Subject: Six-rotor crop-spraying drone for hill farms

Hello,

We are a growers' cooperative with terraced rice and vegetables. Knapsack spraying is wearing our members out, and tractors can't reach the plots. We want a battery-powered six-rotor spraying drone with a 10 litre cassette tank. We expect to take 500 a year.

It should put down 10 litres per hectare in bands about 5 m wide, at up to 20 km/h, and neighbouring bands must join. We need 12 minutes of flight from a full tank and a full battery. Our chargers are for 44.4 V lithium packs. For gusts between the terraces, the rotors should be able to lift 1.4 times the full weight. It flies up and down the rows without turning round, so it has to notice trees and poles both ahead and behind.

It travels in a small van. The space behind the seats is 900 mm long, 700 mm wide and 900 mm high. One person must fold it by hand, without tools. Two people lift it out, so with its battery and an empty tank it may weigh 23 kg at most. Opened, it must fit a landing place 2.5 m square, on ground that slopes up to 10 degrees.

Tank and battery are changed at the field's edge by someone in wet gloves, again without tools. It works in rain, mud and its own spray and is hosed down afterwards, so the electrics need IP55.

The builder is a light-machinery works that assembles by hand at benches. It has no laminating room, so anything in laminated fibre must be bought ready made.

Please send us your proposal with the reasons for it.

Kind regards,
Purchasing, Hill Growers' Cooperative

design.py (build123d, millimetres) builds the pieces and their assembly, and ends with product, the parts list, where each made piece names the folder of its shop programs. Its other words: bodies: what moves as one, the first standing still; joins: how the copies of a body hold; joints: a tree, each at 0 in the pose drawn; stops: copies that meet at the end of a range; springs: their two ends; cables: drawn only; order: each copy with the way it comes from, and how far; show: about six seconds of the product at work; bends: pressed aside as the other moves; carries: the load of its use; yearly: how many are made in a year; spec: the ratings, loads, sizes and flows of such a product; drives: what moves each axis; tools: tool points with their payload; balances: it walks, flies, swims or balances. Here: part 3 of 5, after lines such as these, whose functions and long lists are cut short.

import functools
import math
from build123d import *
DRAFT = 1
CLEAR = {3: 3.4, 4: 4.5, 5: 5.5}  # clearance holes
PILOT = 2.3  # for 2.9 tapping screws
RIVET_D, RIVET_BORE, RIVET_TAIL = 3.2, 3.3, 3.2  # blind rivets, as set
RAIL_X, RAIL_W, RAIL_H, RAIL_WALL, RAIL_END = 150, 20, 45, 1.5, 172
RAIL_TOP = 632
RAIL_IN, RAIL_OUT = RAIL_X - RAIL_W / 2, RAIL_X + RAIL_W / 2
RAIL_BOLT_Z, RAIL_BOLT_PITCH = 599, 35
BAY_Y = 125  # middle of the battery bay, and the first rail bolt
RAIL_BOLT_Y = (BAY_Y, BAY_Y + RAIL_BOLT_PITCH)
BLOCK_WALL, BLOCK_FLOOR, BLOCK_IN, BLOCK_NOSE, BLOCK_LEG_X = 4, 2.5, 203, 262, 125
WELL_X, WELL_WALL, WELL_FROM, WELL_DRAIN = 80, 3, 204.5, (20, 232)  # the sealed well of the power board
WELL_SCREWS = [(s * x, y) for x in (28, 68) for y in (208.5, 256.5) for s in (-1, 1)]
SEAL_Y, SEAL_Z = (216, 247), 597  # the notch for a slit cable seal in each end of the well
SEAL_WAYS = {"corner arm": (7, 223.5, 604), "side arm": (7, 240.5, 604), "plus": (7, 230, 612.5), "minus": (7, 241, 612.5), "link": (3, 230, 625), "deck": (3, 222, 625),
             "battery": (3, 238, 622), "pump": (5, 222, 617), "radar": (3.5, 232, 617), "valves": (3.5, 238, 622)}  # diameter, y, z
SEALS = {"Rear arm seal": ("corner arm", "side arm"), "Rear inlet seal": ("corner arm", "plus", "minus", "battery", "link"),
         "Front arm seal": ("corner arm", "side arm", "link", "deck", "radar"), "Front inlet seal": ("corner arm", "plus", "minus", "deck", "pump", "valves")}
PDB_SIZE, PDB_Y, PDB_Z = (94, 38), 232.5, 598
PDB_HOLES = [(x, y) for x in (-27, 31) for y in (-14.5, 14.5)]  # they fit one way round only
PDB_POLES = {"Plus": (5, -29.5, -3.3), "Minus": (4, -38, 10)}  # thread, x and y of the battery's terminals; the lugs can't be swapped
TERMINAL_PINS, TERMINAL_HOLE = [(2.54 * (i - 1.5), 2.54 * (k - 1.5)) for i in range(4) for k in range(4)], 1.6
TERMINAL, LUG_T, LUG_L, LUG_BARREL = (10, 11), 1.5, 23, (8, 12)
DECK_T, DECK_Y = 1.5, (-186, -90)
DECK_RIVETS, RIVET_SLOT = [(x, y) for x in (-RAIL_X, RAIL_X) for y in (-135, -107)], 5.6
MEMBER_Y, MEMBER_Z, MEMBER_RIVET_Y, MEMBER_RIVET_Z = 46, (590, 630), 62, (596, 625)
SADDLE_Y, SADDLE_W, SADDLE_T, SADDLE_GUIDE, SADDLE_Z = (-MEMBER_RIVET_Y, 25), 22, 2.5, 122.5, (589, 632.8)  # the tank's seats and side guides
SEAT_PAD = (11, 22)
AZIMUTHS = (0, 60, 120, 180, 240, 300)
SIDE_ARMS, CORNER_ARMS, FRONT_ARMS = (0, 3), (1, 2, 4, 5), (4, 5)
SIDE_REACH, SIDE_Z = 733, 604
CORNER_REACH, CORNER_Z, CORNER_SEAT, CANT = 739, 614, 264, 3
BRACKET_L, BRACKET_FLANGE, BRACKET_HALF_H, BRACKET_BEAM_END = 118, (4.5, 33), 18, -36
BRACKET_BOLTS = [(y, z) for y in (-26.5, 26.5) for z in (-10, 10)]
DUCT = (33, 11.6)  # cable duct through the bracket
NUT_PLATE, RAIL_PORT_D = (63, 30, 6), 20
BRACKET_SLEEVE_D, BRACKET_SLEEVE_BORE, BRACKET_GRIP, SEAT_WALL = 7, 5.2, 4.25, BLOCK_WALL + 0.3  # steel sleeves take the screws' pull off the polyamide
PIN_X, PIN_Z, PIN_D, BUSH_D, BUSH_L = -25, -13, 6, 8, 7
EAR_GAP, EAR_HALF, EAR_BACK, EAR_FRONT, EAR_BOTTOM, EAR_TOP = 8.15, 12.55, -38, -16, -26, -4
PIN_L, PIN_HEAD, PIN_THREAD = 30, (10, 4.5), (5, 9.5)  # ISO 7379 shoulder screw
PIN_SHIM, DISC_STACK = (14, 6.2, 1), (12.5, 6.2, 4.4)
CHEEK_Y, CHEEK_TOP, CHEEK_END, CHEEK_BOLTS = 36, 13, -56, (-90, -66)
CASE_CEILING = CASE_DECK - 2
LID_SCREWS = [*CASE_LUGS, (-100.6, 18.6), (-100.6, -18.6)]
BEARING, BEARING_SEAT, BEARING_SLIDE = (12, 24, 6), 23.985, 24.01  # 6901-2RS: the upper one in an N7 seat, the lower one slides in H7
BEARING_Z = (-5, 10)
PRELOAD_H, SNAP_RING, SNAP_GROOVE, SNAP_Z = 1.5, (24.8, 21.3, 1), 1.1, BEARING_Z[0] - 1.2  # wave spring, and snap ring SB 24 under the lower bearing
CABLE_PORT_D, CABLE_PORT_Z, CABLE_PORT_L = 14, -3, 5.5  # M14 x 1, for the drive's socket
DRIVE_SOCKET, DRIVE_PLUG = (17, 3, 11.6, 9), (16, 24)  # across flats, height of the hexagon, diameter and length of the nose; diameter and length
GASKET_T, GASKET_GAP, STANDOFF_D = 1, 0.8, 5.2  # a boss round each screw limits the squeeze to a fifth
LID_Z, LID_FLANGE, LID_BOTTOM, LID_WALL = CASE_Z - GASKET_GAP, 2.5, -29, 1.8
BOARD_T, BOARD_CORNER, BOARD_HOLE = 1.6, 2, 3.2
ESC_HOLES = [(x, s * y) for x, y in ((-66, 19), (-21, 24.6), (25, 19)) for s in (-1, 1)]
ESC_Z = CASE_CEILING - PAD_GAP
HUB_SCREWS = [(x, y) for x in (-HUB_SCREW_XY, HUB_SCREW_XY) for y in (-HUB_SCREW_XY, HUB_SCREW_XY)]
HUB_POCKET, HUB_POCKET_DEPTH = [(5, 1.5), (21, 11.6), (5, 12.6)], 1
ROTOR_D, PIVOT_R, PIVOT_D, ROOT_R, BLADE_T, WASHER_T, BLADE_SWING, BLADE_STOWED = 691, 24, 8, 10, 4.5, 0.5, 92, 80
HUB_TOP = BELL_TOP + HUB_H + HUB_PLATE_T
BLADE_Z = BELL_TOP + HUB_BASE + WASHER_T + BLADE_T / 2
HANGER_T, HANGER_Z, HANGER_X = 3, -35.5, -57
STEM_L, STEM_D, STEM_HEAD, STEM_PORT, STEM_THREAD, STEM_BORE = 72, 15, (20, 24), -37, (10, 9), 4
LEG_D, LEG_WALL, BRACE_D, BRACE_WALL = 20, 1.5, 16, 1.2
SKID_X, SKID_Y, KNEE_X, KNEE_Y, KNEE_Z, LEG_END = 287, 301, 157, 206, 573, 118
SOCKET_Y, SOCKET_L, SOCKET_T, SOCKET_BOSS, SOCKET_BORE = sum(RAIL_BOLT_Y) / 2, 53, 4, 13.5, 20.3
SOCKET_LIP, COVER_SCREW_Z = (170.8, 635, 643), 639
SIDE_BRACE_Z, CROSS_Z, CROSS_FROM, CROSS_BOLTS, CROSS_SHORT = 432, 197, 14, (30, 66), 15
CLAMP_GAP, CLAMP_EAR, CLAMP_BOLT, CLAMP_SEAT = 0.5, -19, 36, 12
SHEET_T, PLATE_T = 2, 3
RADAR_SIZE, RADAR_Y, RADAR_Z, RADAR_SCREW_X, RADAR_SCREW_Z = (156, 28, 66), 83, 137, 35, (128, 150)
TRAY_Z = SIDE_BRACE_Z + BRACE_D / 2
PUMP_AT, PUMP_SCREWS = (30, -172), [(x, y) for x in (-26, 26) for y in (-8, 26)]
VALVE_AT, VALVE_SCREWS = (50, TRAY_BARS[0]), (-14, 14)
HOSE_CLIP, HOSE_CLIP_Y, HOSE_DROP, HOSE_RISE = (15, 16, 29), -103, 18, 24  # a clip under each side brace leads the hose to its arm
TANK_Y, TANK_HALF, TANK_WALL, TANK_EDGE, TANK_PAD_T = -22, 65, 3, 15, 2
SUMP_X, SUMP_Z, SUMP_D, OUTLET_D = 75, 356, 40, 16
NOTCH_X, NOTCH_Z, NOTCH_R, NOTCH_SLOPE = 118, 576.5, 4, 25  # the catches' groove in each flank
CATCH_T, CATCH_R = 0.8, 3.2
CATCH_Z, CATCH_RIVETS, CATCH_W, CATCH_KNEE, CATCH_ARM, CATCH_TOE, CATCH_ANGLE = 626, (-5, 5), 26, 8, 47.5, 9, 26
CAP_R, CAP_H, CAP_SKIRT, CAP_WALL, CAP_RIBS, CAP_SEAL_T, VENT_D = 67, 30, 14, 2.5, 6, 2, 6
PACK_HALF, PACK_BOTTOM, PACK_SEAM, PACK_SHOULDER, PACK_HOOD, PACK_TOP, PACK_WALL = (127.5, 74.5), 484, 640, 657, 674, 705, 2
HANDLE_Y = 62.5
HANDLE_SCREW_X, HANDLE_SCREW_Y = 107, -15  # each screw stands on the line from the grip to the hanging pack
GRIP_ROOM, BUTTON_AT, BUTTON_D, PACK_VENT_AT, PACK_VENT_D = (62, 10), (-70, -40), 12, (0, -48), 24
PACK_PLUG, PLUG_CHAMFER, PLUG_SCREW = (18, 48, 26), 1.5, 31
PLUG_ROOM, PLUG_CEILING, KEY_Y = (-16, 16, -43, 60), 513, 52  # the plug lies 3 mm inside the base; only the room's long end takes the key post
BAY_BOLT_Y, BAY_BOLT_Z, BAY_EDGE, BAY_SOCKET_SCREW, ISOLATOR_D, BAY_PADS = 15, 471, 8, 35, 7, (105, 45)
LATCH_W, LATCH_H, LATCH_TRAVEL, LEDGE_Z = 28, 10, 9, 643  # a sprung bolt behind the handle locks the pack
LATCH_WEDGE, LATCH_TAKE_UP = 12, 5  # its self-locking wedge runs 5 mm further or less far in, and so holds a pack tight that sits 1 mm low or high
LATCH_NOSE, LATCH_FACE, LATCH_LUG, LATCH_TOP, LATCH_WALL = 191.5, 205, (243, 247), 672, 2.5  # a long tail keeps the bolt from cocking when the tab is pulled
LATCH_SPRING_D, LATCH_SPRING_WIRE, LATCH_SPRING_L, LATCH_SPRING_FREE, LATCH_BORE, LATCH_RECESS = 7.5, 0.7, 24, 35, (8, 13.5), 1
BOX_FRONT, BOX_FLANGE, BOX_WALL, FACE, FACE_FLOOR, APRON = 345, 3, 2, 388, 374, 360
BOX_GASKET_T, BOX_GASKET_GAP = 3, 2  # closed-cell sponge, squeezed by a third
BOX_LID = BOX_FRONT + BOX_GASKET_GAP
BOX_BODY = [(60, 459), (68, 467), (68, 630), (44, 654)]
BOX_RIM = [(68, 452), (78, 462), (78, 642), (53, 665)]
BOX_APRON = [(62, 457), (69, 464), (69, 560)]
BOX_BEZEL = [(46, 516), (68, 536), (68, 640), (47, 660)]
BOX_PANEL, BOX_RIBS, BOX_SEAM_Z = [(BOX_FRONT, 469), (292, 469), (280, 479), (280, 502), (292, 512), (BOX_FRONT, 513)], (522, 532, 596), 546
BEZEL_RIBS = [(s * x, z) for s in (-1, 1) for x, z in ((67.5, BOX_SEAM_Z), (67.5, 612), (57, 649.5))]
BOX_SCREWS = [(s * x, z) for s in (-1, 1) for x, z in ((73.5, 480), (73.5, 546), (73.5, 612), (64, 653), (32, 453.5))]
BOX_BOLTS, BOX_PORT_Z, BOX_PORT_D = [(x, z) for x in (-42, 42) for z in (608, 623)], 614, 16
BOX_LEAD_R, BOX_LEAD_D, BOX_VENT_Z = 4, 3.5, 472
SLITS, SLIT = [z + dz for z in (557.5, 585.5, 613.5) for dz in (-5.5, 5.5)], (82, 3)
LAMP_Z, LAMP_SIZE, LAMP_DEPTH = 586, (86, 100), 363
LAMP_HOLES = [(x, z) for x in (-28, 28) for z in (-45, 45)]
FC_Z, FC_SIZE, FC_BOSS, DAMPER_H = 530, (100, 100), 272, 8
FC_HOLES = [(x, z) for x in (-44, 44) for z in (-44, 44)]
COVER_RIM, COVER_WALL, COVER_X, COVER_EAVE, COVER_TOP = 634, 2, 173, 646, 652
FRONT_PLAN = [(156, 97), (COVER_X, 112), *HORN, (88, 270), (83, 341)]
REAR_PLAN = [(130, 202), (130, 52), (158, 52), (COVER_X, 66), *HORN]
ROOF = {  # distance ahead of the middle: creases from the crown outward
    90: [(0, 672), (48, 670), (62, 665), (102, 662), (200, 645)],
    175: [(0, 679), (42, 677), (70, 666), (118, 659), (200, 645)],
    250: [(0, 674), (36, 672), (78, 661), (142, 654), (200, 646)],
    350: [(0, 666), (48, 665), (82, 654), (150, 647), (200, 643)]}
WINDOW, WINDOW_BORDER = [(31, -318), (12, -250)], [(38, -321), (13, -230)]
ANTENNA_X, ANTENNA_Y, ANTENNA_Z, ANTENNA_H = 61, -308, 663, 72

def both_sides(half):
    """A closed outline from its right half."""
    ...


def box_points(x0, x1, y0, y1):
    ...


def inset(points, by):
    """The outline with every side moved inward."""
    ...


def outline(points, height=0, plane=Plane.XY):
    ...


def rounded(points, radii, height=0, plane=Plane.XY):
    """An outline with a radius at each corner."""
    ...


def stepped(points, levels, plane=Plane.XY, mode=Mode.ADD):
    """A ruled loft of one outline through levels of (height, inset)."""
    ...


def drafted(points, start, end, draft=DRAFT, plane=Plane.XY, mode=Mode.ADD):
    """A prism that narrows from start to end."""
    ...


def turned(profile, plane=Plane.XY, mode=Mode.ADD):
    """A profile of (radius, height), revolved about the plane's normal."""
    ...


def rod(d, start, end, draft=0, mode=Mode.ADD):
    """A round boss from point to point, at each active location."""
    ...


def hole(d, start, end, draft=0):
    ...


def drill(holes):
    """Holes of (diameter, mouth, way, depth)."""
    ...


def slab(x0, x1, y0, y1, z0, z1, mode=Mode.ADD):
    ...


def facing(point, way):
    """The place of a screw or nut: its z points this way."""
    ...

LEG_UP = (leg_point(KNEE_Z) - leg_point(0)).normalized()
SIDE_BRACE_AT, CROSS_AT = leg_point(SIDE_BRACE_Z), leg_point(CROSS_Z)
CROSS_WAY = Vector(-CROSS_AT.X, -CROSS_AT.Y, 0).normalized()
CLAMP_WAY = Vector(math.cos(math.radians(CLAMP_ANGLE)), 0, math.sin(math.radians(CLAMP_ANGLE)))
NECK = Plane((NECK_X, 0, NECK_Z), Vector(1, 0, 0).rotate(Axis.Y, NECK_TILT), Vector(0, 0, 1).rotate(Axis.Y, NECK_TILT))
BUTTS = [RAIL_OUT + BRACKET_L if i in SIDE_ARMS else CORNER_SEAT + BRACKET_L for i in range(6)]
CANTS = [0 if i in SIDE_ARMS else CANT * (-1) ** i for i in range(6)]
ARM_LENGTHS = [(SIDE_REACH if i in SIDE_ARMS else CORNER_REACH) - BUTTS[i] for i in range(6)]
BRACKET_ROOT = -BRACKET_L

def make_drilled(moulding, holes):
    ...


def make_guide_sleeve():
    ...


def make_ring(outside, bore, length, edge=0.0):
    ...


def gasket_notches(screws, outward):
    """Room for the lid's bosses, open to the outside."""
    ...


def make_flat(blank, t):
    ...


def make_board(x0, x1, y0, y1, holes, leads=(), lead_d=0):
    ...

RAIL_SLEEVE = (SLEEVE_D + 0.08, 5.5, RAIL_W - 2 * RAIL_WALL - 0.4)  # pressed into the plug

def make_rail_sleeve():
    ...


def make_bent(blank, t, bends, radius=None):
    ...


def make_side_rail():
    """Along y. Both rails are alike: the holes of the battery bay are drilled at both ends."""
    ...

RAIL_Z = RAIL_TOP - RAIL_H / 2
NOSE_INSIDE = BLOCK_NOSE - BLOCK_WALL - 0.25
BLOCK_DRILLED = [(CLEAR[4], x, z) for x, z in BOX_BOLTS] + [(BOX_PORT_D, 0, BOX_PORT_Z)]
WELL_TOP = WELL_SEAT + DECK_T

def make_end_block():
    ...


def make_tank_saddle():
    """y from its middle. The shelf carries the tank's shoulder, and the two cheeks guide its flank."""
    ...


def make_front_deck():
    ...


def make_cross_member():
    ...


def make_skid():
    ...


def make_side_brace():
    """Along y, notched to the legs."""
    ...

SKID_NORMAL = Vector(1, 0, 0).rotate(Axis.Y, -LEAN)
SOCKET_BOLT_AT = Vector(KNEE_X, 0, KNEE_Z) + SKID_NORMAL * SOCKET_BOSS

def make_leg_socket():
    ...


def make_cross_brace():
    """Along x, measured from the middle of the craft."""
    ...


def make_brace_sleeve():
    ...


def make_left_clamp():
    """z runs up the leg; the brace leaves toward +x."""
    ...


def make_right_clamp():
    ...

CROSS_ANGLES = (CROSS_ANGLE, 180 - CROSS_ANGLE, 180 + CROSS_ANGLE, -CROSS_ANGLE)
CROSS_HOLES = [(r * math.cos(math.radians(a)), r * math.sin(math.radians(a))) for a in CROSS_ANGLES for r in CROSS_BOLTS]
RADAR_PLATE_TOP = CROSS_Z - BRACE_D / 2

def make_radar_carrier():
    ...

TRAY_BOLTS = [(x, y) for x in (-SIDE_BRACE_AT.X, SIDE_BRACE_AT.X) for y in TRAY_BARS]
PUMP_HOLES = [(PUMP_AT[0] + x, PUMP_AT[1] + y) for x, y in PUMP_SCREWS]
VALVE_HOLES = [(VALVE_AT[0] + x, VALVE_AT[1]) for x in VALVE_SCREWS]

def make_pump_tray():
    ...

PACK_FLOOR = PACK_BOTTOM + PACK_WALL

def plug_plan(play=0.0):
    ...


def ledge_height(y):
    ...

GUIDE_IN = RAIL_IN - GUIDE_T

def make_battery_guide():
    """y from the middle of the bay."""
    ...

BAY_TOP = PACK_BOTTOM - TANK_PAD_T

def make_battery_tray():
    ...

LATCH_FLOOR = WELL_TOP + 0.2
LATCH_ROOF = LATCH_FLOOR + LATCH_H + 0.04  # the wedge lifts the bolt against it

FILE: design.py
LATCH_SECTION = [  # y and z: the ramp lets the pack push the bolt back, the wedge under it holds the ledge, and a finger pulls the tab
    (LATCH_NOSE, ledge_height(LATCH_NOSE)), (LATCH_FACE, ledge_height(LATCH_FACE)), (LATCH_FACE, LATCH_FLOOR), (LATCH_LUG[1], LATCH_FLOOR), (LATCH_LUG[1], LATCH_ROOF + LATCH_WALL), (LATCH_LUG[0], LATCH_ROOF + LATCH_WALL),
    (LATCH_LUG[0], LATCH_FLOOR + LATCH_H), (LATCH_FACE + 4.5, LATCH_FLOOR + LATCH_H), (LATCH_FACE + 4.5, LATCH_TOP - 1.5), (LATCH_FACE + 3, LATCH_TOP), (LATCH_FACE, LATCH_TOP), (LATCH_FACE, LATCH_TOP - 5), (LATCH_NOSE, ledge_height(LATCH_NOSE) + 1.5)]
LATCH_HOLE = (LATCH_BORE[0], (0, LATCH_LUG[1], LATCH_FLOOR + LATCH_H / 2), (0, -1, 0), LATCH_BORE[1])
LATCH_SPRING_AT = (0, LATCH_LUG[1] - LATCH_BORE[1], LATCH_FLOOR + LATCH_H / 2)
LATCH_SCREWS = WELL_SCREWS[:4]


def make_battery_latch():
    with BuildPart() as latch:
        extrude(outline(LATCH_SECTION, 0, Plane.YZ), LATCH_W / 2, both=True)
        drill([LATCH_HOLE])
    return latch.part


def latch_hood(wall, front):
    half, seat = LATCH_W / 2 + 0.5, LATCH_SPRING_AT[1] + LATCH_SPRING_L + 0.15
    plan = inset(both_sides([(half, front), (half, seat - LATCH_RECESS), (LATCH_BORE[0] / 2 + 0.3, seat - LATCH_RECESS), (LATCH_BORE[0] / 2 + 0.3, seat)]), -wall)
    with BuildPart() as hood:
        drafted(plan, WELL_TOP, LATCH_ROOF + wall)
    return hood.part


def make_latch_housing():
    """The bolt's lug runs in the window, whose ends stop it when it is pulled back and when the pack is out."""
    (left, front), *_, (right, back) = LATCH_SCREWS
    with BuildPart() as housing:
        extrude(rounded(inset(box_points(left, right, front, back), -4), 3, WELL_TOP), LATCH_WALL, (0, 0, 1))
        add(latch_hood(LATCH_WALL, LATCH_FACE + LATCH_TRAVEL + 7.5))
        add(latch_hood(0, LATCH_NOSE), mode=Mode.SUBTRACT)
        slab(-LATCH_W / 2 - 0.3, LATCH_W / 2 + 0.3, LATCH_LUG[0] - LATCH_TAKE_UP, LATCH_LUG[1] + LATCH_TRAVEL, LATCH_ROOF - 1, LATCH_TOP, Mode.SUBTRACT)
        with Locations(*[(x, y, WELL_TOP) for x, y in LATCH_SCREWS]):
            hole(CLEAR[3], (0, 0, 0), (0, 0, LATCH_WALL))
    return housing.part


def make_latch_spring():
    return make_ring(LATCH_SPRING_D, LATCH_SPRING_D - 2 * LATCH_SPRING_WIRE, LATCH_SPRING_L)


CATCH_BENDS = [((-CATCH_W, y), (CATCH_W, y), angle) for y, angle in ((CATCH_KNEE + CATCH_ARM, -CATCH_ANGLE - NOTCH_SLOPE), (CATCH_KNEE, CATCH_ANGLE))]


def catch_blank():
    with BuildSketch() as blank:
        add(rounded(box_points(-CATCH_W / 2, CATCH_W / 2, -5, CATCH_KNEE + CATCH_ARM + CATCH_TOE), 3))
        with Locations(*[(x, 0) for x in CATCH_RIVETS]):
            Circle(RIVET_BORE / 2, mode=Mode.SUBTRACT)
    return blank.sketch


def make_tank_catch():
    return make_bent(catch_blank(), CATCH_T, CATCH_BENDS, CATCH_R)


def pad_blank():
    with BuildSketch() as blank:
        RectangleRounded(*SEAT_PAD, 2)
    return blank.sketch


def make_seat_pad():
    return make_flat(pad_blank(), TANK_PAD_T)


# Control box

def box_rim():
    with BuildSketch() as rim:
        add(outline(both_sides(BOX_RIM)))
        with Locations(*BOX_SCREWS):
            Circle(5)
    return rim.sketch


def box_form(wall):
    with BuildPart() as form:
        drafted(inset(both_sides(BOX_BODY), wall), BOX_FRONT, BLOCK_NOSE + wall * 1.25, plane=Plane.XZ)
    return form.part


def box_panels():
    """A raised panel low on each flank."""
    with BuildPart() as panels:
        extrude(outline([(-y, z) for y, z in BOX_PANEL], 0, Plane.YZ), 80, both=True)
        drafted(inset(both_sides(BOX_BODY), -1.2), BOX_FRONT, BLOCK_NOSE, plane=Plane.XZ, mode=Mode.INTERSECT)
    return panels.part


BOX_BACK = BLOCK_NOSE + BOX_WALL * 1.25


def make_control_box():
    with BuildPart() as box:
        add(box_form(0))
        extrude(Plane.XZ.offset(BOX_FRONT) * box_rim(), BOX_FLANGE, (0, 1, 0))
        with Locations(*[(x, 0, z) for x, z in BOX_SCREWS]):
            rod(6.6, (0, 1 - BOX_FRONT, 0), (0, 11.5 - BOX_FRONT, 0), DRAFT)
            hole(PILOT, (0, -BOX_FRONT, 0), (0, 9.5 - BOX_FRONT, 0))
        for side in (-1, 1):
            for z in BOX_RIBS:
                stepped(box_points(side * 65, side * 73, z - 0.9, z + 0.9), [(BOX_FRONT - 1, 0), (BLOCK_NOSE + 42, 0.4)], Plane.XZ)
            stepped(box_points(side * 64, side * 70.5, BOX_SEAM_Z - 1.4, BOX_SEAM_Z + 1.4), [(BOX_FRONT - 1, 0), (BLOCK_NOSE, 0.8)], Plane.XZ)
        add(box_panels())
        add(box_form(BOX_WALL), mode=Mode.SUBTRACT)
        with Locations(*[(x, 0, FC_Z + z) for x, z in FC_HOLES]):
            rod(8, (0, 1 - BOX_BACK, 0), (0, -FC_BOSS, 0), DRAFT)
            hole(4, (0, -FC_BOSS, 0), (0, -BOX_BACK - 0.5, 0))
        for d, x, z in [*BLOCK_DRILLED, (VENT_D, 0, BOX_VENT_Z)]:
            hole(d, (x, -BLOCK_NOSE, z), (x, -BOX_BACK, z))
    return box.part


def box_gasket_blank():
    with BuildSketch() as blank:
        add(box_rim())
        add(outline(inset(both_sides(BOX_BODY), BOX_WALL)), mode=Mode.SUBTRACT)
        gasket_notches(BOX_SCREWS, [90 - math.copysign(180 if z < BOX_BODY[0][1] else 90 if z < BOX_RIM[2][1] else 45, x) for x, z in BOX_SCREWS])
    return blank.sketch


def make_box_gasket():
    return make_flat(box_gasket_blank(), BOX_GASKET_T)


def box_lid_form(wall):
    bezel = both_sides(BOX_BEZEL)
    with BuildPart() as form:
        stepped(inset(bezel, wall), [(BOX_LID, 0), (FACE - 3 - wall / 2, 2.2), (FACE - wall, 4.2 - wall / 2)], Plane.XZ)
        drafted(inset(both_sides(BOX_APRON), wall), BOX_LID, APRON - wall, 6, Plane.XZ)
        stepped(inset(both_sides([(25, 461), (29, 465), (29, 488), (25, 492)]), wall), [(BOX_LID, 0), (APRON + 6 - wall / 2, 1), (APRON + 9 - wall, 4 - wall / 2)], Plane.XZ.shift_origin((-36, 0, 0)))
        stepped(inset(bezel, -wall), [(FACE, 10.5), (FACE_FLOOR - wall, 17.5)], Plane.XZ, Mode.SUBTRACT)
    return form.part

def make_box_lid():
    with BuildPart() as lid:
        add(box_lid_form(0))
        extrude(Plane.XZ.offset(BOX_LID) * box_rim(), BOX_FLANGE, (0, -1, 0))
        for rib in ([(6, 499), (44, 499), (44, 501), (6, 501)], [(44, 499), (58, 468), (59.8, 469), (45, 501), (44, 501)]):
            drafted(rib, APRON - 1, APRON + 1.2, 5, Plane.XZ)
        with Locations(*[(x, 0, z) for x, z in BEZEL_RIBS]):  # ribs run forward beside the upper screws
            rod(4.4, (0, -BOX_LID - 1, 0), (0, -FACE_FLOOR, 0), DRAFT)
        add(box_lid_form(BOX_WALL), mode=Mode.SUBTRACT)
        with Locations(*[(x, 0, LAMP_Z + z) for x, z in LAMP_HOLES]):
            rod(6, (0, 1 - FACE_FLOOR, 0), (0, -LAMP_DEPTH, 0), DRAFT)
            hole(PILOT, (0, -LAMP_DEPTH, 0), (0, BOX_WALL - FACE_FLOOR, 0))
        with Locations(*[(0, -FACE_FLOOR, z) for z in SLITS]):
            Box(SLIT[0], 2 * BOX_WALL + 1, SLIT[1], mode=Mode.SUBTRACT)
        with Locations(*[(x, 0, z) for x, z in BOX_SCREWS]):
            rod(STANDOFF_D, (0, -BOX_LID, 0), (0, -BOX_FRONT, 0))
            hole(CLEAR[3], (0, -BOX_FRONT, 0), (0, -BOX_LID - BOX_FLANGE, 0))
    return lid.part


def make_lamp_lens():
    with BuildPart() as lens:
        extrude(rounded(box_points(-44, 44, SLITS[0] - 4.5, SLITS[-1] + 4.5), 3, FACE_FLOOR - BOX_WALL, Plane.XZ), 1.8, (0, 1, 0))
        for z in SLITS:
            drafted(inset(box_points(-SLIT[0] / 2, SLIT[0] / 2, z - SLIT[1] / 2, z + SLIT[1] / 2), 0.15), FACE_FLOOR - BOX_WALL, FACE_FLOOR + 0.5, 3, Plane.XZ)
    return lens.part


def make_centred_board(size, *holes):
    return make_board(-size[0] / 2, size[0] / 2, -size[1] / 2, size[1] / 2, *holes)


def make_lamp_board():
    return make_centred_board(LAMP_SIZE, LAMP_HOLES)


def make_flight_board():
    return make_centred_board(FC_SIZE, FC_HOLES)


def make_power_board():
    return make_centred_board(PDB_SIZE, PDB_HOLES, [(x + dx, y + dy) for _, x, y in PDB_POLES.values() for dx, dy in TERMINAL_PINS], TERMINAL_HOLE)


# Covers

def roof(wall):
    with BuildPart() as under:
        loft([outline(both_sides([(200, COVER_RIM - 20), *[(x, z - wall) for x, z in reversed(creases)]]), ahead, Plane.XZ) for ahead, creases in ROOF.items()], ruled=True)
    return under.part


def cover_levels(wall):
    return [(COVER_RIM, wall), (COVER_EAVE - wall * 0.4, wall + 0.21), (COVER_TOP - wall * 0.4, wall + 4)]


def front_cover_form(wall):
    with BuildPart() as form:
        stepped([(x, -y) for x, y in both_sides(FRONT_PLAN)], [*cover_levels(wall), (690, wall + 5.5)])
        if wall:  # open toward the control box
            drafted(box_points(-77, 77, -BOX_FRONT - 5, -BOX_FRONT + 25), COVER_RIM, 690, 3.5)
        add(roof(wall), mode=Mode.INTERSECT)
        with Locations((-ANTENNA_X, ANTENNA_Y), (ANTENNA_X, ANTENNA_Y)):
            rod(24 - 2 * wall, (0, 0, COVER_TOP), (0, 0, ANTENNA_Z + 1 - wall), 12)
            hole(17 + 2 * wall, (0, 0, ANTENNA_Z - wall), (0, 0, ANTENNA_Z + 12), -20)
    return form.part


def cover_tabs(way):
    for side in (-1, 1):
        drafted(box_points(side * (COVER_X - COVER_WALL), side * COVER_X, way * (SOCKET_Y - 28), way * (SOCKET_Y + 28)), COVER_RIM, COVER_RIM - 7, 2)


def window_border():
    with BuildPart() as border:
        extrude(outline(both_sides(WINDOW_BORDER), COVER_TOP), 40, (0, 0, 1))
        add(roof(0.7), mode=Mode.SUBTRACT)
    return border.part


def front_cover_moulding():
    with BuildPart() as cover:
        add(front_cover_form(0))
        add(front_cover_form(COVER_WALL), mode=Mode.SUBTRACT)
        cover_tabs(-1)
        add(window_border(), mode=Mode.SUBTRACT)
        windows = [both_sides(WINDOW), *[[(s * 89, -200), (s * 131, -273), (s * 87, -236)] for s in (-1, 1)],
                   *[box_points(s * 58, s * 72, -BOX_FRONT, 12.5 - BOX_FRONT) for s in (-1, 1)]]
        for window in windows:
            extrude(outline(window, COVER_RIM), 60, (0, 0, 1), mode=Mode.SUBTRACT)
        with Locations((-ANTENNA_X, ANTENNA_Y), (ANTENNA_X, ANTENNA_Y)):
            hole(6.4, (0, 0, COVER_RIM), (0, 0, ANTENNA_Z + 1))
    return cover.part


def rear_cover_form(wall):
    with BuildPart() as form:
        stepped(both_sides(REAR_PLAN), [*cover_levels(wall)[:2], (COVER_TOP - wall, wall * 0.6 + 4)])
    return form.part


def rear_cover_moulding():
    with BuildPart() as cover:
        add(rear_cover_form(0))
        add(rear_cover_form(COVER_WALL), mode=Mode.SUBTRACT)
        cover_tabs(1)
        drafted(box_points(-LATCH_W / 2 - 3, LATCH_W / 2 + 3, LATCH_NOSE, LATCH_FACE + LATCH_TRAVEL + 7), COVER_RIM - 1, COVER_TOP + 1, 3.5, mode=Mode.SUBTRACT)  # room for the battery's latch
    return cover.part


def cover_screws(way):
    return [(side, way * y) for side in (-1, 1) for y in RAIL_BOLT_Y]


def cover_holes(way):
    return [(CLEAR[3], (side * COVER_X, y, COVER_SCREW_Z), (-side, 0, 0), COVER_WALL + 1.5) for side, y in cover_screws(way)]


def make_front_cover():
    return make_drilled(front_cover_moulding(), cover_holes(-1))


def make_rear_cover():
    return make_drilled(rear_cover_moulding(), cover_holes(1))


# Bought parts

HEADS = {"ISO4762": {3: (5.5, 3), 4: (7, 4), 5: (8.5, 5)}, "ISO7380": {3: (5.7, 1.65), 4: (7.6, 2.2), 5: (9.5, 2.75)}, "TAPPING": {2.9: (5.5, 2.4), 4.2: (8, 3.5)}}
NUTS = {4: (7, 3.2, 5), 5: (8, 4.7, 6.2), 6: (10, 3, 3), 12: (18, 6, 6)}  # across flats, height of the hexagon, height in all


@functools.cache
def make_screw(name):
    kind, size = name.split()
    d, length = map(float, size.lstrip("M").split("x"))
    wide, high = HEADS[kind][d]
    tip = (0.3, 0.8 * d) if kind == "TAPPING" else (0.38 * d, 0.12 * d)
    crown = [(wide / 2, 0.9 * high), (0.45 * wide, high)] if kind == "ISO4762" else [(wide / 2, 0.2 * high), (0.42 * wide, 0.6 * high), (0.28 * wide, high)]
    with BuildPart() as screw:
        turned([(0, -length), (tip[0], -length), (d / 2, tip[1] - length), (d / 2, 0), (wide / 2, 0), *crown, (0, high)])
        with BuildSketch(Plane.XY.offset(high)):
            RegularPolygon((0.4 if kind == "ISO4762" else 0.3) * d, 6, major_radius=False)
        extrude(amount=-0.55 * high, mode=Mode.SUBTRACT)
    return screw.part


@functools.cache
def make_nut(d):
    flats, hexagon, high = NUTS[d]
    with BuildPart() as nut:
        with BuildSketch():
            RegularPolygon(flats / 2, 6, major_radius=False)
        extrude(amount=hexagon)
        rod(flats - 0.5, (0, 0, 0), (0, 0, high))
        Hole(d / 2)
    return nut.part


def make_turned(profile):
    with BuildPart() as part:
        turned(profile)
    return part.part


def make_block(length, width, height, radius=3):
    with BuildPart() as unit:
        extrude(rounded(box_points(-length / 2, length / 2, -width / 2, width / 2), radius), height, (0, 0, 1))
    return unit.part


def make_hinge_pin():
    (wide, high), (d, length), r = PIN_HEAD, PIN_THREAD, PIN_D / 2 - 0.015
    with BuildPart() as pin:
        turned([(0, -PIN_L - length), (d / 2 - 0.6, -PIN_L - length), (d / 2, 0.6 - PIN_L - length), (d / 2, -PIN_L), (r, -PIN_L), (r, 0), (wide / 2, 0), (wide / 2, high - 0.5), (wide / 2 - 0.5, high), (0, high)])
        with BuildSketch(Plane.XY.offset(high)):
            RegularPolygon(1.5, 6, major_radius=False)
        extrude(amount=-2.4, mode=Mode.SUBTRACT)
    return pin.part


def make_snap_ring():
    with BuildPart() as ring:
        add(make_ring(*SNAP_RING))
        slab(0, SNAP_RING[0], -1.5, 1.5, 0, SNAP_RING[2], Mode.SUBTRACT)
    return ring.part


def make_rivet(grip, sunk=False):
    r = RIVET_D / 2
    head = [(r, r - 3), (3, 0), (0, 0)] if sunk else [(r, 0), (3.2, 0), (2, 0.9), (0, 0.9)]
    return make_turned([(0, -grip - RIVET_TAIL), (r, -grip - RIVET_TAIL), (r + 0.5, -grip - 1.2), (r, -grip - 0.2), *head])


def make_grommet(d, bore, wall, squeeze=0.0, barb=1.0):
    return make_turned([(bore / 2, -wall - 1.5), (d / 2 + barb, -wall - 1.5), (d / 2 + barb, -wall), (d / 2 + squeeze, -wall), (d / 2 + squeeze, 0), (d / 2 + 1.5, 0), (d / 2 + 1.5, 2), (bore / 2, 2)])


def make_edge_strip():
    with BuildPart() as strip:  # lines the nut plate's slot
        with BuildSketch():
            SlotOverall(DUCT[0], RAIL_PORT_D + 1)
            SlotOverall(DUCT[0] - 3, RAIL_PORT_D - 2, mode=Mode.SUBTRACT)
        extrude(amount=NUT_PLATE[2])
    return strip.part


def make_box_vent():
    r, wall = VENT_D / 2, BOX_BACK - BLOCK_NOSE
    return make_turned([(2, -wall - 2), (r - 0.2, -wall - 2), (r + 0.4, -wall), (r, -wall), (r, 0), (r + 2, 0), (r + 2, 2), (0, 2), (0, 1.5), (2, 1.5)])


def make_box_grommet():
    with BuildPart() as grommet:
        add(make_grommet(BOX_PORT_D, 0, BOX_BACK - NOSE_INSIDE, 0.5))
        with PolarLocations(BOX_LEAD_R, 4):
            Hole(BOX_LEAD_D / 2)
    return grommet.part


def make_drive_socket():
    """Screwed into the case on its O-ring; a bead on the keyed nose holds the plug."""
    flats, hexagon, nose, length = DRIVE_SOCKET
    r, bead = nose / 2, hexagon + length / 2
    with BuildPart() as socket:
        with BuildSketch():
            RegularPolygon(flats / 2, 6, major_radius=False)
        extrude(amount=hexagon)
        turned([(0, -CABLE_PORT_L - 3), (r, -CABLE_PORT_L - 3), (CABLE_PORT_D / 2, -CABLE_PORT_L - 1), (CABLE_PORT_D / 2, 0), (r, 0), (r, bead - 0.4), (r + 0.4, bead), (r, bead + 1.5),
                (r, hexagon + length - 0.6), (r - 0.6, hexagon + length), (0, hexagon + length)])
        slab(r - 1.2, r + 1, -1, 1, hexagon, hexagon + length, Mode.SUBTRACT)
    return socket.part


def make_drive_plug():
    (d, length), hexagon = DRIVE_PLUG, DRIVE_SOCKET[1]
    with BuildPart() as plug:
        turned([(0, hexagon), (d / 2, hexagon), (d / 2, hexagon + length - 8), (4.5, hexagon + length), (0, hexagon + length)])
        add(make_drive_socket(), mode=Mode.SUBTRACT)
    return plug.part


def make_bore_cap():
    r, low, high = BEARING[1] / 2 + 0.25, CASE_CEILING - 0.8, SNAP_Z - 0.6
    return make_turned([(0, low), (r - 0.7, low), (r, low + 1.2), (r, high - 0.5), (r - 0.5, high), (r - 1.6, high), (r - 1.6, CASE_CEILING), (0, CASE_CEILING)])


def make_terminal(d):
    with BuildPart() as terminal:
        add(make_block(TERMINAL[0], *TERMINAL, 0.5))
        with Locations(*TERMINAL_PINS):
            slab(-0.5, 0.5, -0.5, 0.5, -BOARD_T - 1.2, 0)
        hole(d, (0, 0, TERMINAL[1]), (0, 0, 1))
    return terminal.part


def make_lug(d):
    (wide, length), palm = LUG_BARREL, TERMINAL[0] / 2
    with BuildPart() as lug:
        extrude(rounded(box_points(length - LUG_L - 2, palm, -palm, palm), [0, palm - 0.5, palm - 0.5, 0]), LUG_T, (0, 0, 1))
        rod(wide, (-LUG_L, 0, wide / 2 + 0.2), (length - LUG_L, 0, wide / 2 + 0.2))
        hole(wide - 2 * LUG_T, (-LUG_L, 0, wide / 2 + 0.2), (length - LUG_L - 2, 0, wide / 2 + 0.2))
        Hole(d / 2 + 0.15)
    return lug.part


def make_cable_seal(name):
    """Slit to each hole, so that leads go in with their plugs on. The notch and the lid squeeze it."""
    half, (front, back) = WELL_WALL / 2, SEAL_Y
    with BuildPart() as seal:
        slab(-half - 1.5, half + 1.5, front - 1.5, back + 1.5, SEAL_Z - 1.5, RAIL_TOP)
        slab(-half - 0.1, half + 0.1, front - 2, back + 2, SEAL_Z - 2, RAIL_TOP, Mode.SUBTRACT)
        slab(-half - 0.1, half + 0.1, front - 0.6, back + 0.6, SEAL_Z - 0.8, RAIL_TOP)
        drill([(d, (-WELL_WALL, y, z), (1, 0, 0), 2 * WELL_WALL) for d, y, z in map(SEAL_WAYS.get, SEALS[name])])
    return seal.part


def make_pack_vent():
    r = PACK_VENT_D / 2
    return make_turned([(r - 2, -4), (r - 0.2, -4), (r + 0.4, -PACK_WALL), (r, -PACK_WALL), (r, 0), (r + 3, 0), (r + 3, 3), (r + 1, 4), (0, 4), (0, 3), (r - 2, 3)])


def make_radar():
    """Its back at y = 0, looking to -y."""
    w, depth, h = RADAR_SIZE[0] / 2, RADAR_SIZE[1], RADAR_SIZE[2] / 2
    dome = both_sides([(20, -h), (w - 10, 7 - h), (w - 4, 14 - h), (w - 4, h - 14), (w - 10, h - 7), (20, h)])
    with BuildPart() as radar:
        stepped(dome, [(2, 0), (depth - 3, 0), (depth, 3)], Plane.XZ)
        for side in (-1, 1):
            extrude(rounded(box_points(side * (w - 13), side * w, 2 - h, h - 2), 3, 0, Plane.XZ), depth - 7, (0, -1, 0))
            with Locations(*[(side * w, -10, z) for z in (-18, -6, 6, 18)]):
                Box(4, 9, 7, mode=Mode.SUBTRACT)
            with Locations(*[(side * (w - 5), 0, z) for z in (6.5 - h, h - 6.5)]):
                hole(5, (0, 7 - depth, 0), (0, 11 - depth, 0))
        slab(-48, 48, -3, 0, 12 - h, h - 8)
        slab(-17, 17, -14, -1, h - 2, h + 9)  # plug housing
        with Locations(*[(x, 0, z - RADAR_Z) for x in (-RADAR_SCREW_X, RADAR_SCREW_X) for z in RADAR_SCREW_Z]):
            hole(4, (0, 0, 0), (0, -9, 0))
    return radar.part


PUMP_TOP, PUMP_PORT, PUMP_PORTS = 128, (54, 26), [(20, 16), (-8, 14)]  # inlet and outlet


def make_pump_case():
    with BuildPart() as pump:
        extrude(rounded(box_points(-38, 38, -14, 40), 8), 6, (0, 0, 1))
        extrude(rounded(box_points(-38, 38, -38, 38), 12, 6), 50, (0, 0, 1))
        turned([(0, 56), (36, 56), (36, 68), (31, 72), (31, PUMP_TOP - 4), (27, PUMP_TOP), (0, PUMP_TOP)])
        with PolarLocations(31, 12):
            slab(-1, 3, -1, 1, 68, PUMP_TOP - 8)
        for y, d in PUMP_PORTS:
            rod(d, (-PUMP_PORT[0], y, PUMP_PORT[1]), (-34, y, PUMP_PORT[1]))
        turned([(0, 0), (2, 0), (2, 24), (4.05, 24), (4.05, 34), (17, 34), (17, 52), (4.05, 52), (4.05, 72), (18.5, 72), (18.5, 112), (4.05, 112), (4.05, 122), (0, 122)], mode=Mode.SUBTRACT)
        with Locations(*PUMP_SCREWS):
            hole(4, (0, 0, 0), (0, 0, 10))
    return pump.part


def make_pump_rotor():
    with BuildPart() as rotor:
        rod(8, (0, 0, 24.05), (0, 0, 121.95))
        rod(36, (0, 0, 73), (0, 0, 111))
        rod(24, (2, 0, 38), (2, 0, 48))  # eccentric
    return rotor.part


VALVE_PORT = (42, -50)


def make_spray_valves():
    with BuildPart() as unit:
        extrude(rounded(box_points(-22, 22, -10, 10), 3), 30, (0, 0, -1))  # flow meter
        rod(12, (0, 0, -30), (0, 0, VALVE_PORT[1]))
        rod(12, (-VALVE_PORT[0] + 12, 0, VALVE_PORT[1]), (VALVE_PORT[0] - 12, 0, VALVE_PORT[1]))
        rod(8, (-VALVE_PORT[0], 0, VALVE_PORT[1]), (VALVE_PORT[0], 0, VALVE_PORT[1]))
        rod(10, (-32, 0, -18), (-20, 0, -18))
        with Locations((-12, 0, VALVE_PORT[1]), (12, 0, VALVE_PORT[1])):
            rod(13, (0, 0, 8), (0, 0, -14))
            rod(6, (0, 0, -14), (0, 0, -20))
        with Locations(*[(x, 0) for x in VALVE_SCREWS]):
            hole(4, (0, 0, 0), (0, 0, -10))
    return unit.part


def make_outlet_valve():
    """Self-closing, with its strainer inside the tank."""
    with BuildPart() as valve:
        turned([(3.5, -20), (6.5, -20), (7, -19), (7, -4), (11, -4), (11, 0), (OUTLET_D / 2, 0), (OUTLET_D / 2, 3), (7, 4), (7, 34), (0, 34), (0, 30), (3.5, 30)])
        drill([(4, (0, -8, z), AFT, 16) for z in range(7, 30, 6)])
    return valve.part


COUPLING_PORT = (-28, -28)


def make_coupling():
    """An elbow socket that latches on the outlet valve."""
    x, z = COUPLING_PORT
    with BuildPart() as coupling:
        turned([(0, z - 8), (8, z - 8), (11, z), (11, -4), (0, -4)])
        rod(11, (0, 0, z), (x, 0, z))
        slab(9, 14, -6, 6, -16, -6)  # thumb latch
        hole(14.1, (0, 0, -4), (0, 0, -21))
        hole(7, (0, 0, 0), (0, 0, z - 3.5))
        hole(6.5, (0, 0, z), (x, 0, z))
    return coupling.part


def make_nozzle():
    with BuildPart() as nozzle:
        turned([(STEM_THREAD[0] / 2, 0), (9, 0), (9, -12), (11, -14), (11, -32), (8, -34), (8, -38), (14, -38), (15, -41), (15, -54), (10, -58), (8, -64), (6, -72), (2.5, -73), (0.6, -73), (2, -10), (STEM_THREAD[0] / 2, -10)])
        with Locations((0, 0, -23)):  # anti-drip valve
            rod(17, (-8, 0, 0), (-17, 0, 0))
            rod(30, (-16, 0, 0), (-33, 0, 0), 5)
            rod(18, (-33, 0, 0), (-37, 0, 0))
        with GridLocations(0, 30, 1, 2):  # wings of the tip's cap
            slab(-1.5, 1.5, -3, 3, -56, -41)
    return nozzle.part


def make_hose_fitting():
    return make_turned([(1.5, -4), (2.5, -4), (2.5, 0), (6, 0), (6, 7), (4.2, 8), (4.2, 12), (1.5, 12)])


def make_hose_clip():
    """Its origin lies on the brace's axis."""
    length, width, height = HOSE_CLIP
    hose, along = Vector(0, 0, -HOSE_DROP), Vector(length, 0, 0).rotate(Axis.Y, -HOSE_RISE)
    with BuildPart() as clip:
        extrude(rounded(box_points(-length / 2, length / 2, -width / 2, width / 2), 2, -BRACE_D / 4), height - BRACE_D / 4, (0, 0, -1))
        hole(BRACE_D + 0.1, (0, -width, 0), (0, width, 0))
        hole(8.2, hose - along, hose + along)
    return clip.part


def make_arm_lamp():
    with BuildPart() as lamp:
        turned([(0, 0), (17, 0), (17, -20), (15, -29), (10, -35), (0, -37)])
        hole(5, (0, 0, 0), (0, 0, -10))
    return lamp.part


def make_antenna():
    return make_turned([(0, -8), (3, -8), (3, 0), (8, 0), (8, 4), (7, 6), (4.2, ANTENNA_H - 2), (2.5, ANTENNA_H), (0, ANTENNA_H)])


def make_damper():
    return make_turned([(0, -3.5), (1.5, -3.5), (1.5, 0), (4, 0), (4, 1), (3.3, DAMPER_H / 2), (4, DAMPER_H - 1), (4, DAMPER_H), (1.5, DAMPER_H), (1.5, DAMPER_H - 4), (0, DAMPER_H - 4)])


def make_button():
    return make_turned([(0, -18), (4.5, -18), (4.5, -11), (BUTTON_D / 2, -11), (BUTTON_D / 2, 0), (8.7, 0), (8.7, 1), (7.5, 2), (5, 2), (4.5, 3), (0, 3)])


def make_pack_plug():
    """It hangs under the ceiling of its room, which takes the push of mating."""
    with BuildPart() as plug:
        stepped(plug_plan(), [(PACK_WALL + 4, 0), (PLUG_CHAMFER - PACK_PLUG[2], 0), (-PACK_PLUG[2], PLUG_CHAMFER)])
        slab(-13, 13, -PLUG_SCREW - 6, PLUG_SCREW + 6, -5, 0)
        drill([(3, (0, y, 0), (0, 0, -1), 4.6) for y in (-PLUG_SCREW, PLUG_SCREW)])
    return plug.part


def make_bay_socket():
    floor, mouth = 2.5, 21
    with BuildPart() as socket:
        slab(-13, 13, -BAY_SOCKET_SCREW - 5, BAY_SOCKET_SCREW + 5, 0, 6)
        stepped(plug_plan(4), [(0, 0), (mouth, 0)])
        stepped(plug_plan(), [(0, 0), (-18, 0)])  # terminals
        stepped(plug_plan(0.2), [(floor, 0), (mouth - PLUG_CHAMFER, 0), (mouth, -PLUG_CHAMFER)], mode=Mode.SUBTRACT)
        with GridLocations(0, 2 * BAY_SOCKET_SCREW, 1, 2):
            Hole(1.5)
    return socket.part


KEY_H = 30


def make_key_post():
    with BuildPart() as post:
        with BuildSketch():
            RegularPolygon(3.5, 6, major_radius=False)
        extrude(amount=KEY_H)
        hole(4, (0, 0, 0), (0, 0, 10))
    return post.part


# Places

UP, DOWN, AFT, FORE = (0, 0, 1), (0, 0, -1), (0, 1, 0), (0, -1, 0)
SIDES, HALF_TURNS = (1, -1), (Location(), Rot(0, 0, 180))
HINGES = [Rot(0, 0, a) * Pos(BUTTS[i], 0, SIDE_Z if i in SIDE_ARMS else CORNER_Z) for i, a in enumerate(AZIMUTHS)]
MOTORS = [hinge * Pos(length, 0, 0) * Rot(cant, 0, 0) for hinge, length, cant in zip(HINGES, ARM_LENGTHS, CANTS)]
ROTORS = [motor * Rot(0, 0, 90) for motor in MOTORS]
PIVOTS = [rotor * turn * Pos(PIVOT_R, 0, BLADE_Z) for rotor in ROTORS for turn in HALF_TURNS]
HANGER_ARMS = (*SIDE_ARMS, *FRONT_ARMS)
HANGERS = [MOTORS[i] * Pos(HANGER_X, 0, HANGER_Z) for i in HANGER_ARMS]
SKIDS = [turn * Plane((SKID_X, 0, LEG_D / 2), AFT, SKID_NORMAL).location for turn in HALF_TURNS]
SOCKETS = [turn * Pos(0, y, 0) for turn in HALF_TURNS for y in (SOCKET_Y, -SOCKET_Y)]
CORNERS = ((1, 1), (-1, 1), (-1, -1), (1, -1))
flipped = lambda v, sx, sy: Vector(v.X * sx, v.Y * sy, v.Z)
CLAMPS = [Plane(flipped(CROSS_AT, *c), flipped(CROSS_WAY - LEG_UP * CROSS_WAY.dot(LEG_UP), *c), flipped(LEG_UP, *c)).location for c in CORNERS]
BAY_SIDES = [Pos(0, BAY_Y, 0) * turn for turn in HALF_TURNS]
BAY = Pos(0, BAY_Y, BAY_TOP)
SADDLES = [Pos(0, y, 0) * turn for turn in HALF_TURNS for y in SADDLE_Y]
PINS = [hinge * Plane((PIN_X, 0, PIN_Z), (1, 0, 0), AFT).location for hinge in HINGES]
PDBS = [turn * Pos(0, PDB_Y, PDB_Z) for turn in HALF_TURNS]
RADARS = [turn * Pos(0, -RADAR_Y, RADAR_Z) for turn in HALF_TURNS]
PUMP = Pos(*PUMP_AT, TRAY_Z + SHEET_T)
VALVES = Pos(*VALVE_AT, TRAY_Z)
HOSE_CLIPS = [Pos(0, HOSE_CLIP_Y, SIDE_BRACE_Z) * turn * Pos(SIDE_BRACE_AT.X, 0, 0) for turn in HALF_TURNS]
TANK = Pos(0, TANK_Y, 0)
CAP, OUTLET = TANK * NECK.location, TANK * Pos(SUMP_X, 0, SUMP_Z)
PACK = Pos(0, BAY_Y, 0)
BUTTON = PACK * Pos(*BUTTON_AT, PACK_SHOULDER)
FLIGHT_BOARD = Pos(0, 0, FC_Z) * Plane.XZ.offset(FC_BOSS + DAMPER_H).location
LAMP_BOARD = Pos(0, 0, LAMP_Z) * Plane.XZ.offset(LAMP_DEPTH - BOARD_T).location
DECK_TOP = RAIL_TOP + DECK_T
COMPASS, RECEIVER, RADIO = (0, -128, DECK_TOP), (-55, -158, DECK_TOP), (55, -158, DECK_TOP)
DISH_AT, DISH_W = (-108, 225), 38  # both look up, 500 mm apart and well away from the tank
CELL_SIZE, CELL_X, MANAGER_Z = (94, 138, 146), 69, (546, 626)
CELL_TOP = PACK_FLOOR + CELL_SIZE[2]


def each(frames, *places):
    """These places in every one of the frames."""
    return [frame * place for frame in frames for place in places]


def on_face(points, z, way=UP):
    return [facing((x, y, z), way) for x, y in points]


def on_front(points, depth, way=FORE):
    return [facing((x, -depth, z), way) for x, z in points]


OUTWARD = Rot(0, 90, 0)
FRAME_RIVETS = on_face(DECK_RIVETS, DECK_TOP) + [facing((side * (RAIL_IN - DECK_T), MEMBER_RIVET_Y, z), (-side, 0, 0)) for side in SIDES for z in MEMBER_RIVET_Z]
CATCHES = each(HALF_TURNS, Plane((RAIL_IN, 0, CATCH_Z), AFT, (-1, 0, 0)).location)
RAIL_BOLTS = [(side, y) for side in SIDES for y in (*RAIL_BOLT_Y, *[-y for y in RAIL_BOLT_Y])]
behind_rail = lambda y: RAIL_IN if y < 0 else GUIDE_IN - 1
NUT_PLATES = [hinge * Plane((-BRACKET_L - (RAIL_WALL if i in SIDE_ARMS else SEAT_WALL) - NUT_PLATE[2], 0, 0), AFT, (1, 0, 0)).location for i, hinge in enumerate(HINGES)]
BRACKET_SEATS = each(HINGES, Plane.YZ.offset(BRACKET_ROOT + BRACKET_GRIP).location)
on_seats = lambda arms, points, z: each([BRACKET_SEATS[i] for i in arms], *on_face(points, z))
LUGS = {name: each(PDBS, Pos(x, y, BOARD_T + TERMINAL[1])) for name, (_, x, y) in PDB_POLES.items()}
under_lid = lambda arms, at: each([MOTORS[i] for i in arms], facing((*at, LID_BOTTOM), DOWN))
PLAIN_ARMS = [i for i in range(6) if i not in FRONT_ARMS]
HANDS = {"Side arm tube": SIDE_ARMS, "Corner arm tube": [i for i in CORNER_ARMS if CANTS[i] > 0], "Mirrored corner arm tube": [i for i in CORNER_ARMS if CANTS[i] < 0]}
ISOLATORS = [(0, -BAY_SOCKET_SCREW), (0, BAY_SOCKET_SCREW)]
CLAMP_SCREWS = [((CLAMP_EAR, CLAMP_GAP + 4.5, 0), (CLAMP_EAR, -CLAMP_GAP - 4.5, 0)), (CLAMP_WAY * CLAMP_BOLT + Vector(0, CLAMP_SEAT, 0), CLAMP_WAY * CLAMP_BOLT - Vector(0, CLAMP_SEAT, 0))]

SCREWS = {  # name: standard, places
    "Side bracket screw, thread lock": ("ISO4762 M5x12", on_seats(SIDE_ARMS, BRACKET_BOLTS, 1)),
    "Corner bracket screw, thread lock": ("ISO4762 M5x16", on_seats(CORNER_ARMS, BRACKET_BOLTS, 1)),
    "Cheek screw, thread lock": ("ISO7380 M4x16", [motor * facing((x, side * (CHEEK_Y + HANGER_T * (i in HANGER_ARMS)), 0), (0, side, 0)) for i, motor in enumerate(MOTORS) for side in SIDES for x in CHEEK_BOLTS]),
    "Driver lid screw, thread lock": ("ISO7380 M3x10", each(MOTORS, *on_face(LID_SCREWS, LID_Z - LID_FLANGE, DOWN))),
    "Driver board screw, thread lock": ("ISO7380 M3x6", each(MOTORS, *on_face(ESC_HOLES, ESC_Z - BOARD_T, DOWN))),
    "Shaft screw, thread lock": ("ISO7380 M5x10", each(ROTORS, facing((0, 0, BEARING_Z[0] - 1.2), DOWN))),
    "Hub screw, thread lock": ("ISO7380 M3x20", each(ROTORS, *on_face(HUB_SCREWS, HUB_TOP - HUB_POCKET_DEPTH))),
    "Blade bolt, thread lock": ("ISO7380 M5x16", each(PIVOTS, Pos(0, 0, HUB_TOP - BLADE_Z))),
    "Hanger screw, thread lock": ("ISO7380 M5x10", each(HANGERS, Pos(0, 0, HANGER_T))),
    "Rail bolt": ("ISO7380 M5x35", [facing((side * (RAIL_OUT + SOCKET_T), y, RAIL_BOLT_Z), (side, 0, 0)) for side, y in RAIL_BOLTS]),
    "Leg bolt": ("ISO7380 M4x35", each(SOCKETS, facing(SOCKET_BOLT_AT - SKID_NORMAL * 2 * SOCKET_BOSS, -SKID_NORMAL))),
    "Clamp screw": ("ISO7380 M4x16", each(CLAMPS, facing(CLAMP_SCREWS[0][0], AFT))),
    "Clamp bolt": ("ISO7380 M4x30", each(CLAMPS, facing(CLAMP_SCREWS[1][0], AFT))),
    "Brace bolt": ("ISO7380 M4x25", on_face(CROSS_HOLES, RADAR_PLATE_TOP - PLATE_T, DOWN)),
    "Tray bolt": ("ISO7380 M4x25", on_face(TRAY_BOLTS, TRAY_Z + SHEET_T)),
    "Radar screw, thread lock": ("ISO7380 M4x10", each(RADARS, *[facing((x, PLATE_T, z - RADAR_Z), AFT) for x in (-RADAR_SCREW_X, RADAR_SCREW_X) for z in RADAR_SCREW_Z])),
    "Pump screw, thread lock": ("ISO7380 M4x8", on_face(PUMP_HOLES, TRAY_Z, DOWN) + on_face(VALVE_HOLES, TRAY_Z + SHEET_T)),
    "Bay screw": ("ISO7380 M4x12", each(BAY_SIDES, *[facing((RAIL_IN, y, BAY_BOLT_Z), (1, 0, 0)) for y in (-BAY_BOLT_Y, BAY_BOLT_Y)])),
    "Socket screw, thread lock": ("ISO7380 M3x10", each([BAY], *on_face(ISOLATORS, -SHEET_T - 1.5, DOWN))),
    "Key screw, thread lock": ("ISO7380 M4x10", each([BAY], facing((0, KEY_Y, -SHEET_T), DOWN))),
    "Plug screw, nylon patch": ("ISO7380 M3x6", each([PACK], *on_face([(0, -PLUG_SCREW), (0, PLUG_SCREW)], PLUG_CEILING + PACK_WALL))),

    "Block lid screw": ("TAPPING 2.9x13", [turn * Pos(*at, WELL_TOP + LATCH_WALL * (k == 0 and at in LATCH_SCREWS)) for k, turn in enumerate(HALF_TURNS) for at in WELL_SCREWS]),
    "Box bolt": ("ISO7380 M4x16", on_front(BOX_BOLTS, BOX_BACK + 1)),
    "Box lid screw": ("TAPPING 2.9x13", on_front(BOX_SCREWS, BOX_LID + BOX_FLANGE)),
    "Flight board screw, thread lock": ("ISO7380 M3x5", each([FLIGHT_BOARD], *on_face(FC_HOLES, BOARD_T))),
    "Lamp board screw": ("TAPPING 2.9x9.5", each([LAMP_BOARD], *on_face(LAMP_HOLES, 0, DOWN))),
    "Power board screw": ("TAPPING 2.9x9.5", each(PDBS, *on_face(PDB_HOLES, BOARD_T))),
    **{f"{name} lug screw, nylon patch": (f"ISO7380 M{d}x8", each(LUGS[name], Pos(0, 0, LUG_T))) for name, (d, _, _) in PDB_POLES.items()},
    "Cover screw, nylon patch": ("ISO7380 M3x10", [facing((side * (COVER_X - 0.05), y, COVER_SCREW_Z), (side, 0, 0)) for way in (-1, 1) for side, y in cover_screws(way)]),
    "Handle screw": ("TAPPING 4.2x13", on_face([(x, BAY_Y + HANDLE_Y + HANDLE_SCREW_Y) for x in (-HANDLE_SCREW_X, HANDLE_SCREW_X)], PACK_HOOD - PACK_WALL, DOWN))}
LOCKNUTS = {  # name: thread, places
    "Rail nut": (5, [facing((side * behind_rail(y), y, RAIL_BOLT_Z), (-side, 0, 0)) for side, y in RAIL_BOLTS]),
    "Leg nut": (4, each(SOCKETS, facing(SOCKET_BOLT_AT, SKID_NORMAL))),
    "Clamp nut": (4, each(CLAMPS, *[facing(far, FORE) for _, far in CLAMP_SCREWS])),
    "Brace nut": (4, on_face(CROSS_HOLES, CROSS_Z + BRACE_D / 2)),
    "Tray nut": (4, on_face(TRAY_BOLTS, TRAY_Z - BRACE_D, DOWN)),
    "Bay nut": (4, each(BAY_SIDES, *[facing((GUIDE_IN - SHEET_T, y, BAY_BOLT_Z), (-1, 0, 0)) for y in (-BAY_BOLT_Y, BAY_BOLT_Y)])),
    "Box nut": (4, on_front(BOX_BOLTS, NOSE_INSIDE - 1, AFT)),
    "Hinge nut": (5, each(PINS, facing((0, 0, -EAR_HALF - PIN_SHIM[2]), DOWN)))}


def copies(piece, places):
    return [place * piece for place in places]


def screws(name):
    return copies(make_screw(SCREWS[name][0]), SCREWS[name][1])


def locknuts(name):
    return copies(make_nut(LOCKNUTS[name][0]), LOCKNUTS[name][1])


if __name__ == "__main__":
    assembly = Compound(children=[
        *copies(make_side_rail(), each(HALF_TURNS, Pos(RAIL_X, 0, RAIL_Z))),  # Side rail
        *copies(make_end_block(), HALF_TURNS),  # End block
        *copies(make_rail_sleeve(), each(HALF_TURNS, *[Pos(x - RAIL_SLEEVE[2] / 2, y, RAIL_BOLT_Z) * OUTWARD for x in (RAIL_X, -RAIL_X) for y in RAIL_BOLT_Y])),  # Rail sleeve
        Pos(0, 0, RAIL_TOP) * make_front_deck(),  # Front deck-1
        Plane.XZ.offset(-MEMBER_Y - DECK_T).location * make_cross_member(),  # Cross member-1
        *copies(make_rivet(DECK_T + RAIL_WALL), FRAME_RIVETS),  # Frame rivet
        *copies(make_tank_catch(), CATCHES),  # Tank catch
        *copies(make_rivet(CATCH_T + RAIL_WALL), each(CATCHES, *[Pos(x, 0, CATCH_T) for x in CATCH_RIVETS])),  # Catch rivet
        *copies(make_tank_saddle(), SADDLES),  # Tank saddle
        *copies(make_rivet(SADDLE_T + RAIL_WALL), each(SADDLES, *[facing((RAIL_IN - SADDLE_T, 0, z), (-1, 0, 0)) for z in MEMBER_RIVET_Z])),  # Saddle rivet
        *copies(make_seat_pad(), each(SADDLES, Pos(RAIL_IN - SEAT_PAD[0] / 2, 0, SADDLE_Z[1] - 0.05)) + each([BAY], *[Pos(sx * BAY_PADS[0], sy * BAY_PADS[1], 0) for sx, sy in CORNERS])),  # Seat pad
        *copies(make_skid(), SKIDS),  # Skid
        *copies(make_side_brace(), each(HALF_TURNS, Pos(SIDE_BRACE_AT.X, 0, SIDE_BRACE_Z))),  # Side brace
        *copies(make_leg_socket(), SOCKETS),  # Leg socket
        *copies(make_cross_brace(), [Pos(0, 0, CROSS_Z) * Rot(0, 0, a) for a in CROSS_ANGLES]),  # Cross brace
        *copies(make_brace_sleeve(), on_face(CROSS_HOLES, CROSS_Z + BRACE_D / 2, DOWN) + on_face(TRAY_BOLTS, TRAY_Z - BRACE_D)),  # Brace sleeve
        *copies(make_left_clamp(), CLAMPS),  # Left clamp half
        *copies(make_right_clamp(), CLAMPS),  # Right clamp half
        Pos(0, 0, RADAR_PLATE_TOP - PLATE_T) * make_radar_carrier(),  # Radar carrier-1
        *copies(make_radar(), RADARS),  # Radar
        Pos(0, 0, TRAY_Z) * make_pump_tray(),  # Pump tray-1
        *copies(make_hose_clip(), HOSE_CLIPS),  # Hose clip
        PUMP * make_pump_case(),  # Pump case-1
        PUMP * make_pump_rotor(),  # Pump rotor-1
        VALVES * make_spray_valves(),  # Spray valves-1
        *copies(make_battery_guide(), BAY_SIDES),  # Battery guide
        *copies(make_guide_sleeve(), [facing((side * GUIDE_IN, y, RAIL_BOLT_Z), (-side, 0, 0)) for side in SIDES for y in RAIL_BOLT_Y]),  # Guide sleeve
        Location() * make_battery_latch(),  # Battery latch-1
        facing(LATCH_SPRING_AT, AFT) * make_latch_spring(),  # Latch spring-1
        Location() * make_latch_housing(),  # Latch housing-1
        Pos(0, BAY_Y, BAY_TOP - SHEET_T) * make_battery_tray(),  # Battery tray-1
        *copies(make_grommet(ISOLATOR_D, 3.1, SHEET_T), each([BAY], *on_face(ISOLATORS, 0))),  # Socket isolator
        BAY * Pos(0, 0, TANK_PAD_T) * make_bay_socket(),  # Battery socket-1
        BAY * Pos(0, KEY_Y, 0) * make_key_post(),  # Key post-1
        *copies(make_power_board(), PDBS),  # Power board
        *copies(make_terminal(PDB_POLES["Plus"][0]), each(LUGS["Plus"], Pos(0, 0, -TERMINAL[1]))),  # Plus terminal
        *copies(make_terminal(PDB_POLES["Minus"][0]), each(LUGS["Minus"], Pos(0, 0, -TERMINAL[1]))),  # Minus terminal
        *copies(make_lug(PDB_POLES["Plus"][0]), LUGS["Plus"]),  # Plus lug
        *copies(make_lug(PDB_POLES["Minus"][0]), LUGS["Minus"]),  # Minus lug
        Pos(WELL_X, 0, 0) * make_cable_seal("Rear arm seal"),  # Rear arm seal-1
        Pos(-WELL_X, 0, 0) * make_cable_seal("Rear inlet seal"),  # Rear inlet seal-1
        HALF_TURNS[1] * Pos(WELL_X, 0, 0) * make_cable_seal("Front arm seal"),  # Front arm seal-1
        HALF_TURNS[1] * Pos(-WELL_X, 0, 0) * make_cable_seal("Front inlet seal"),  # Front inlet seal-1
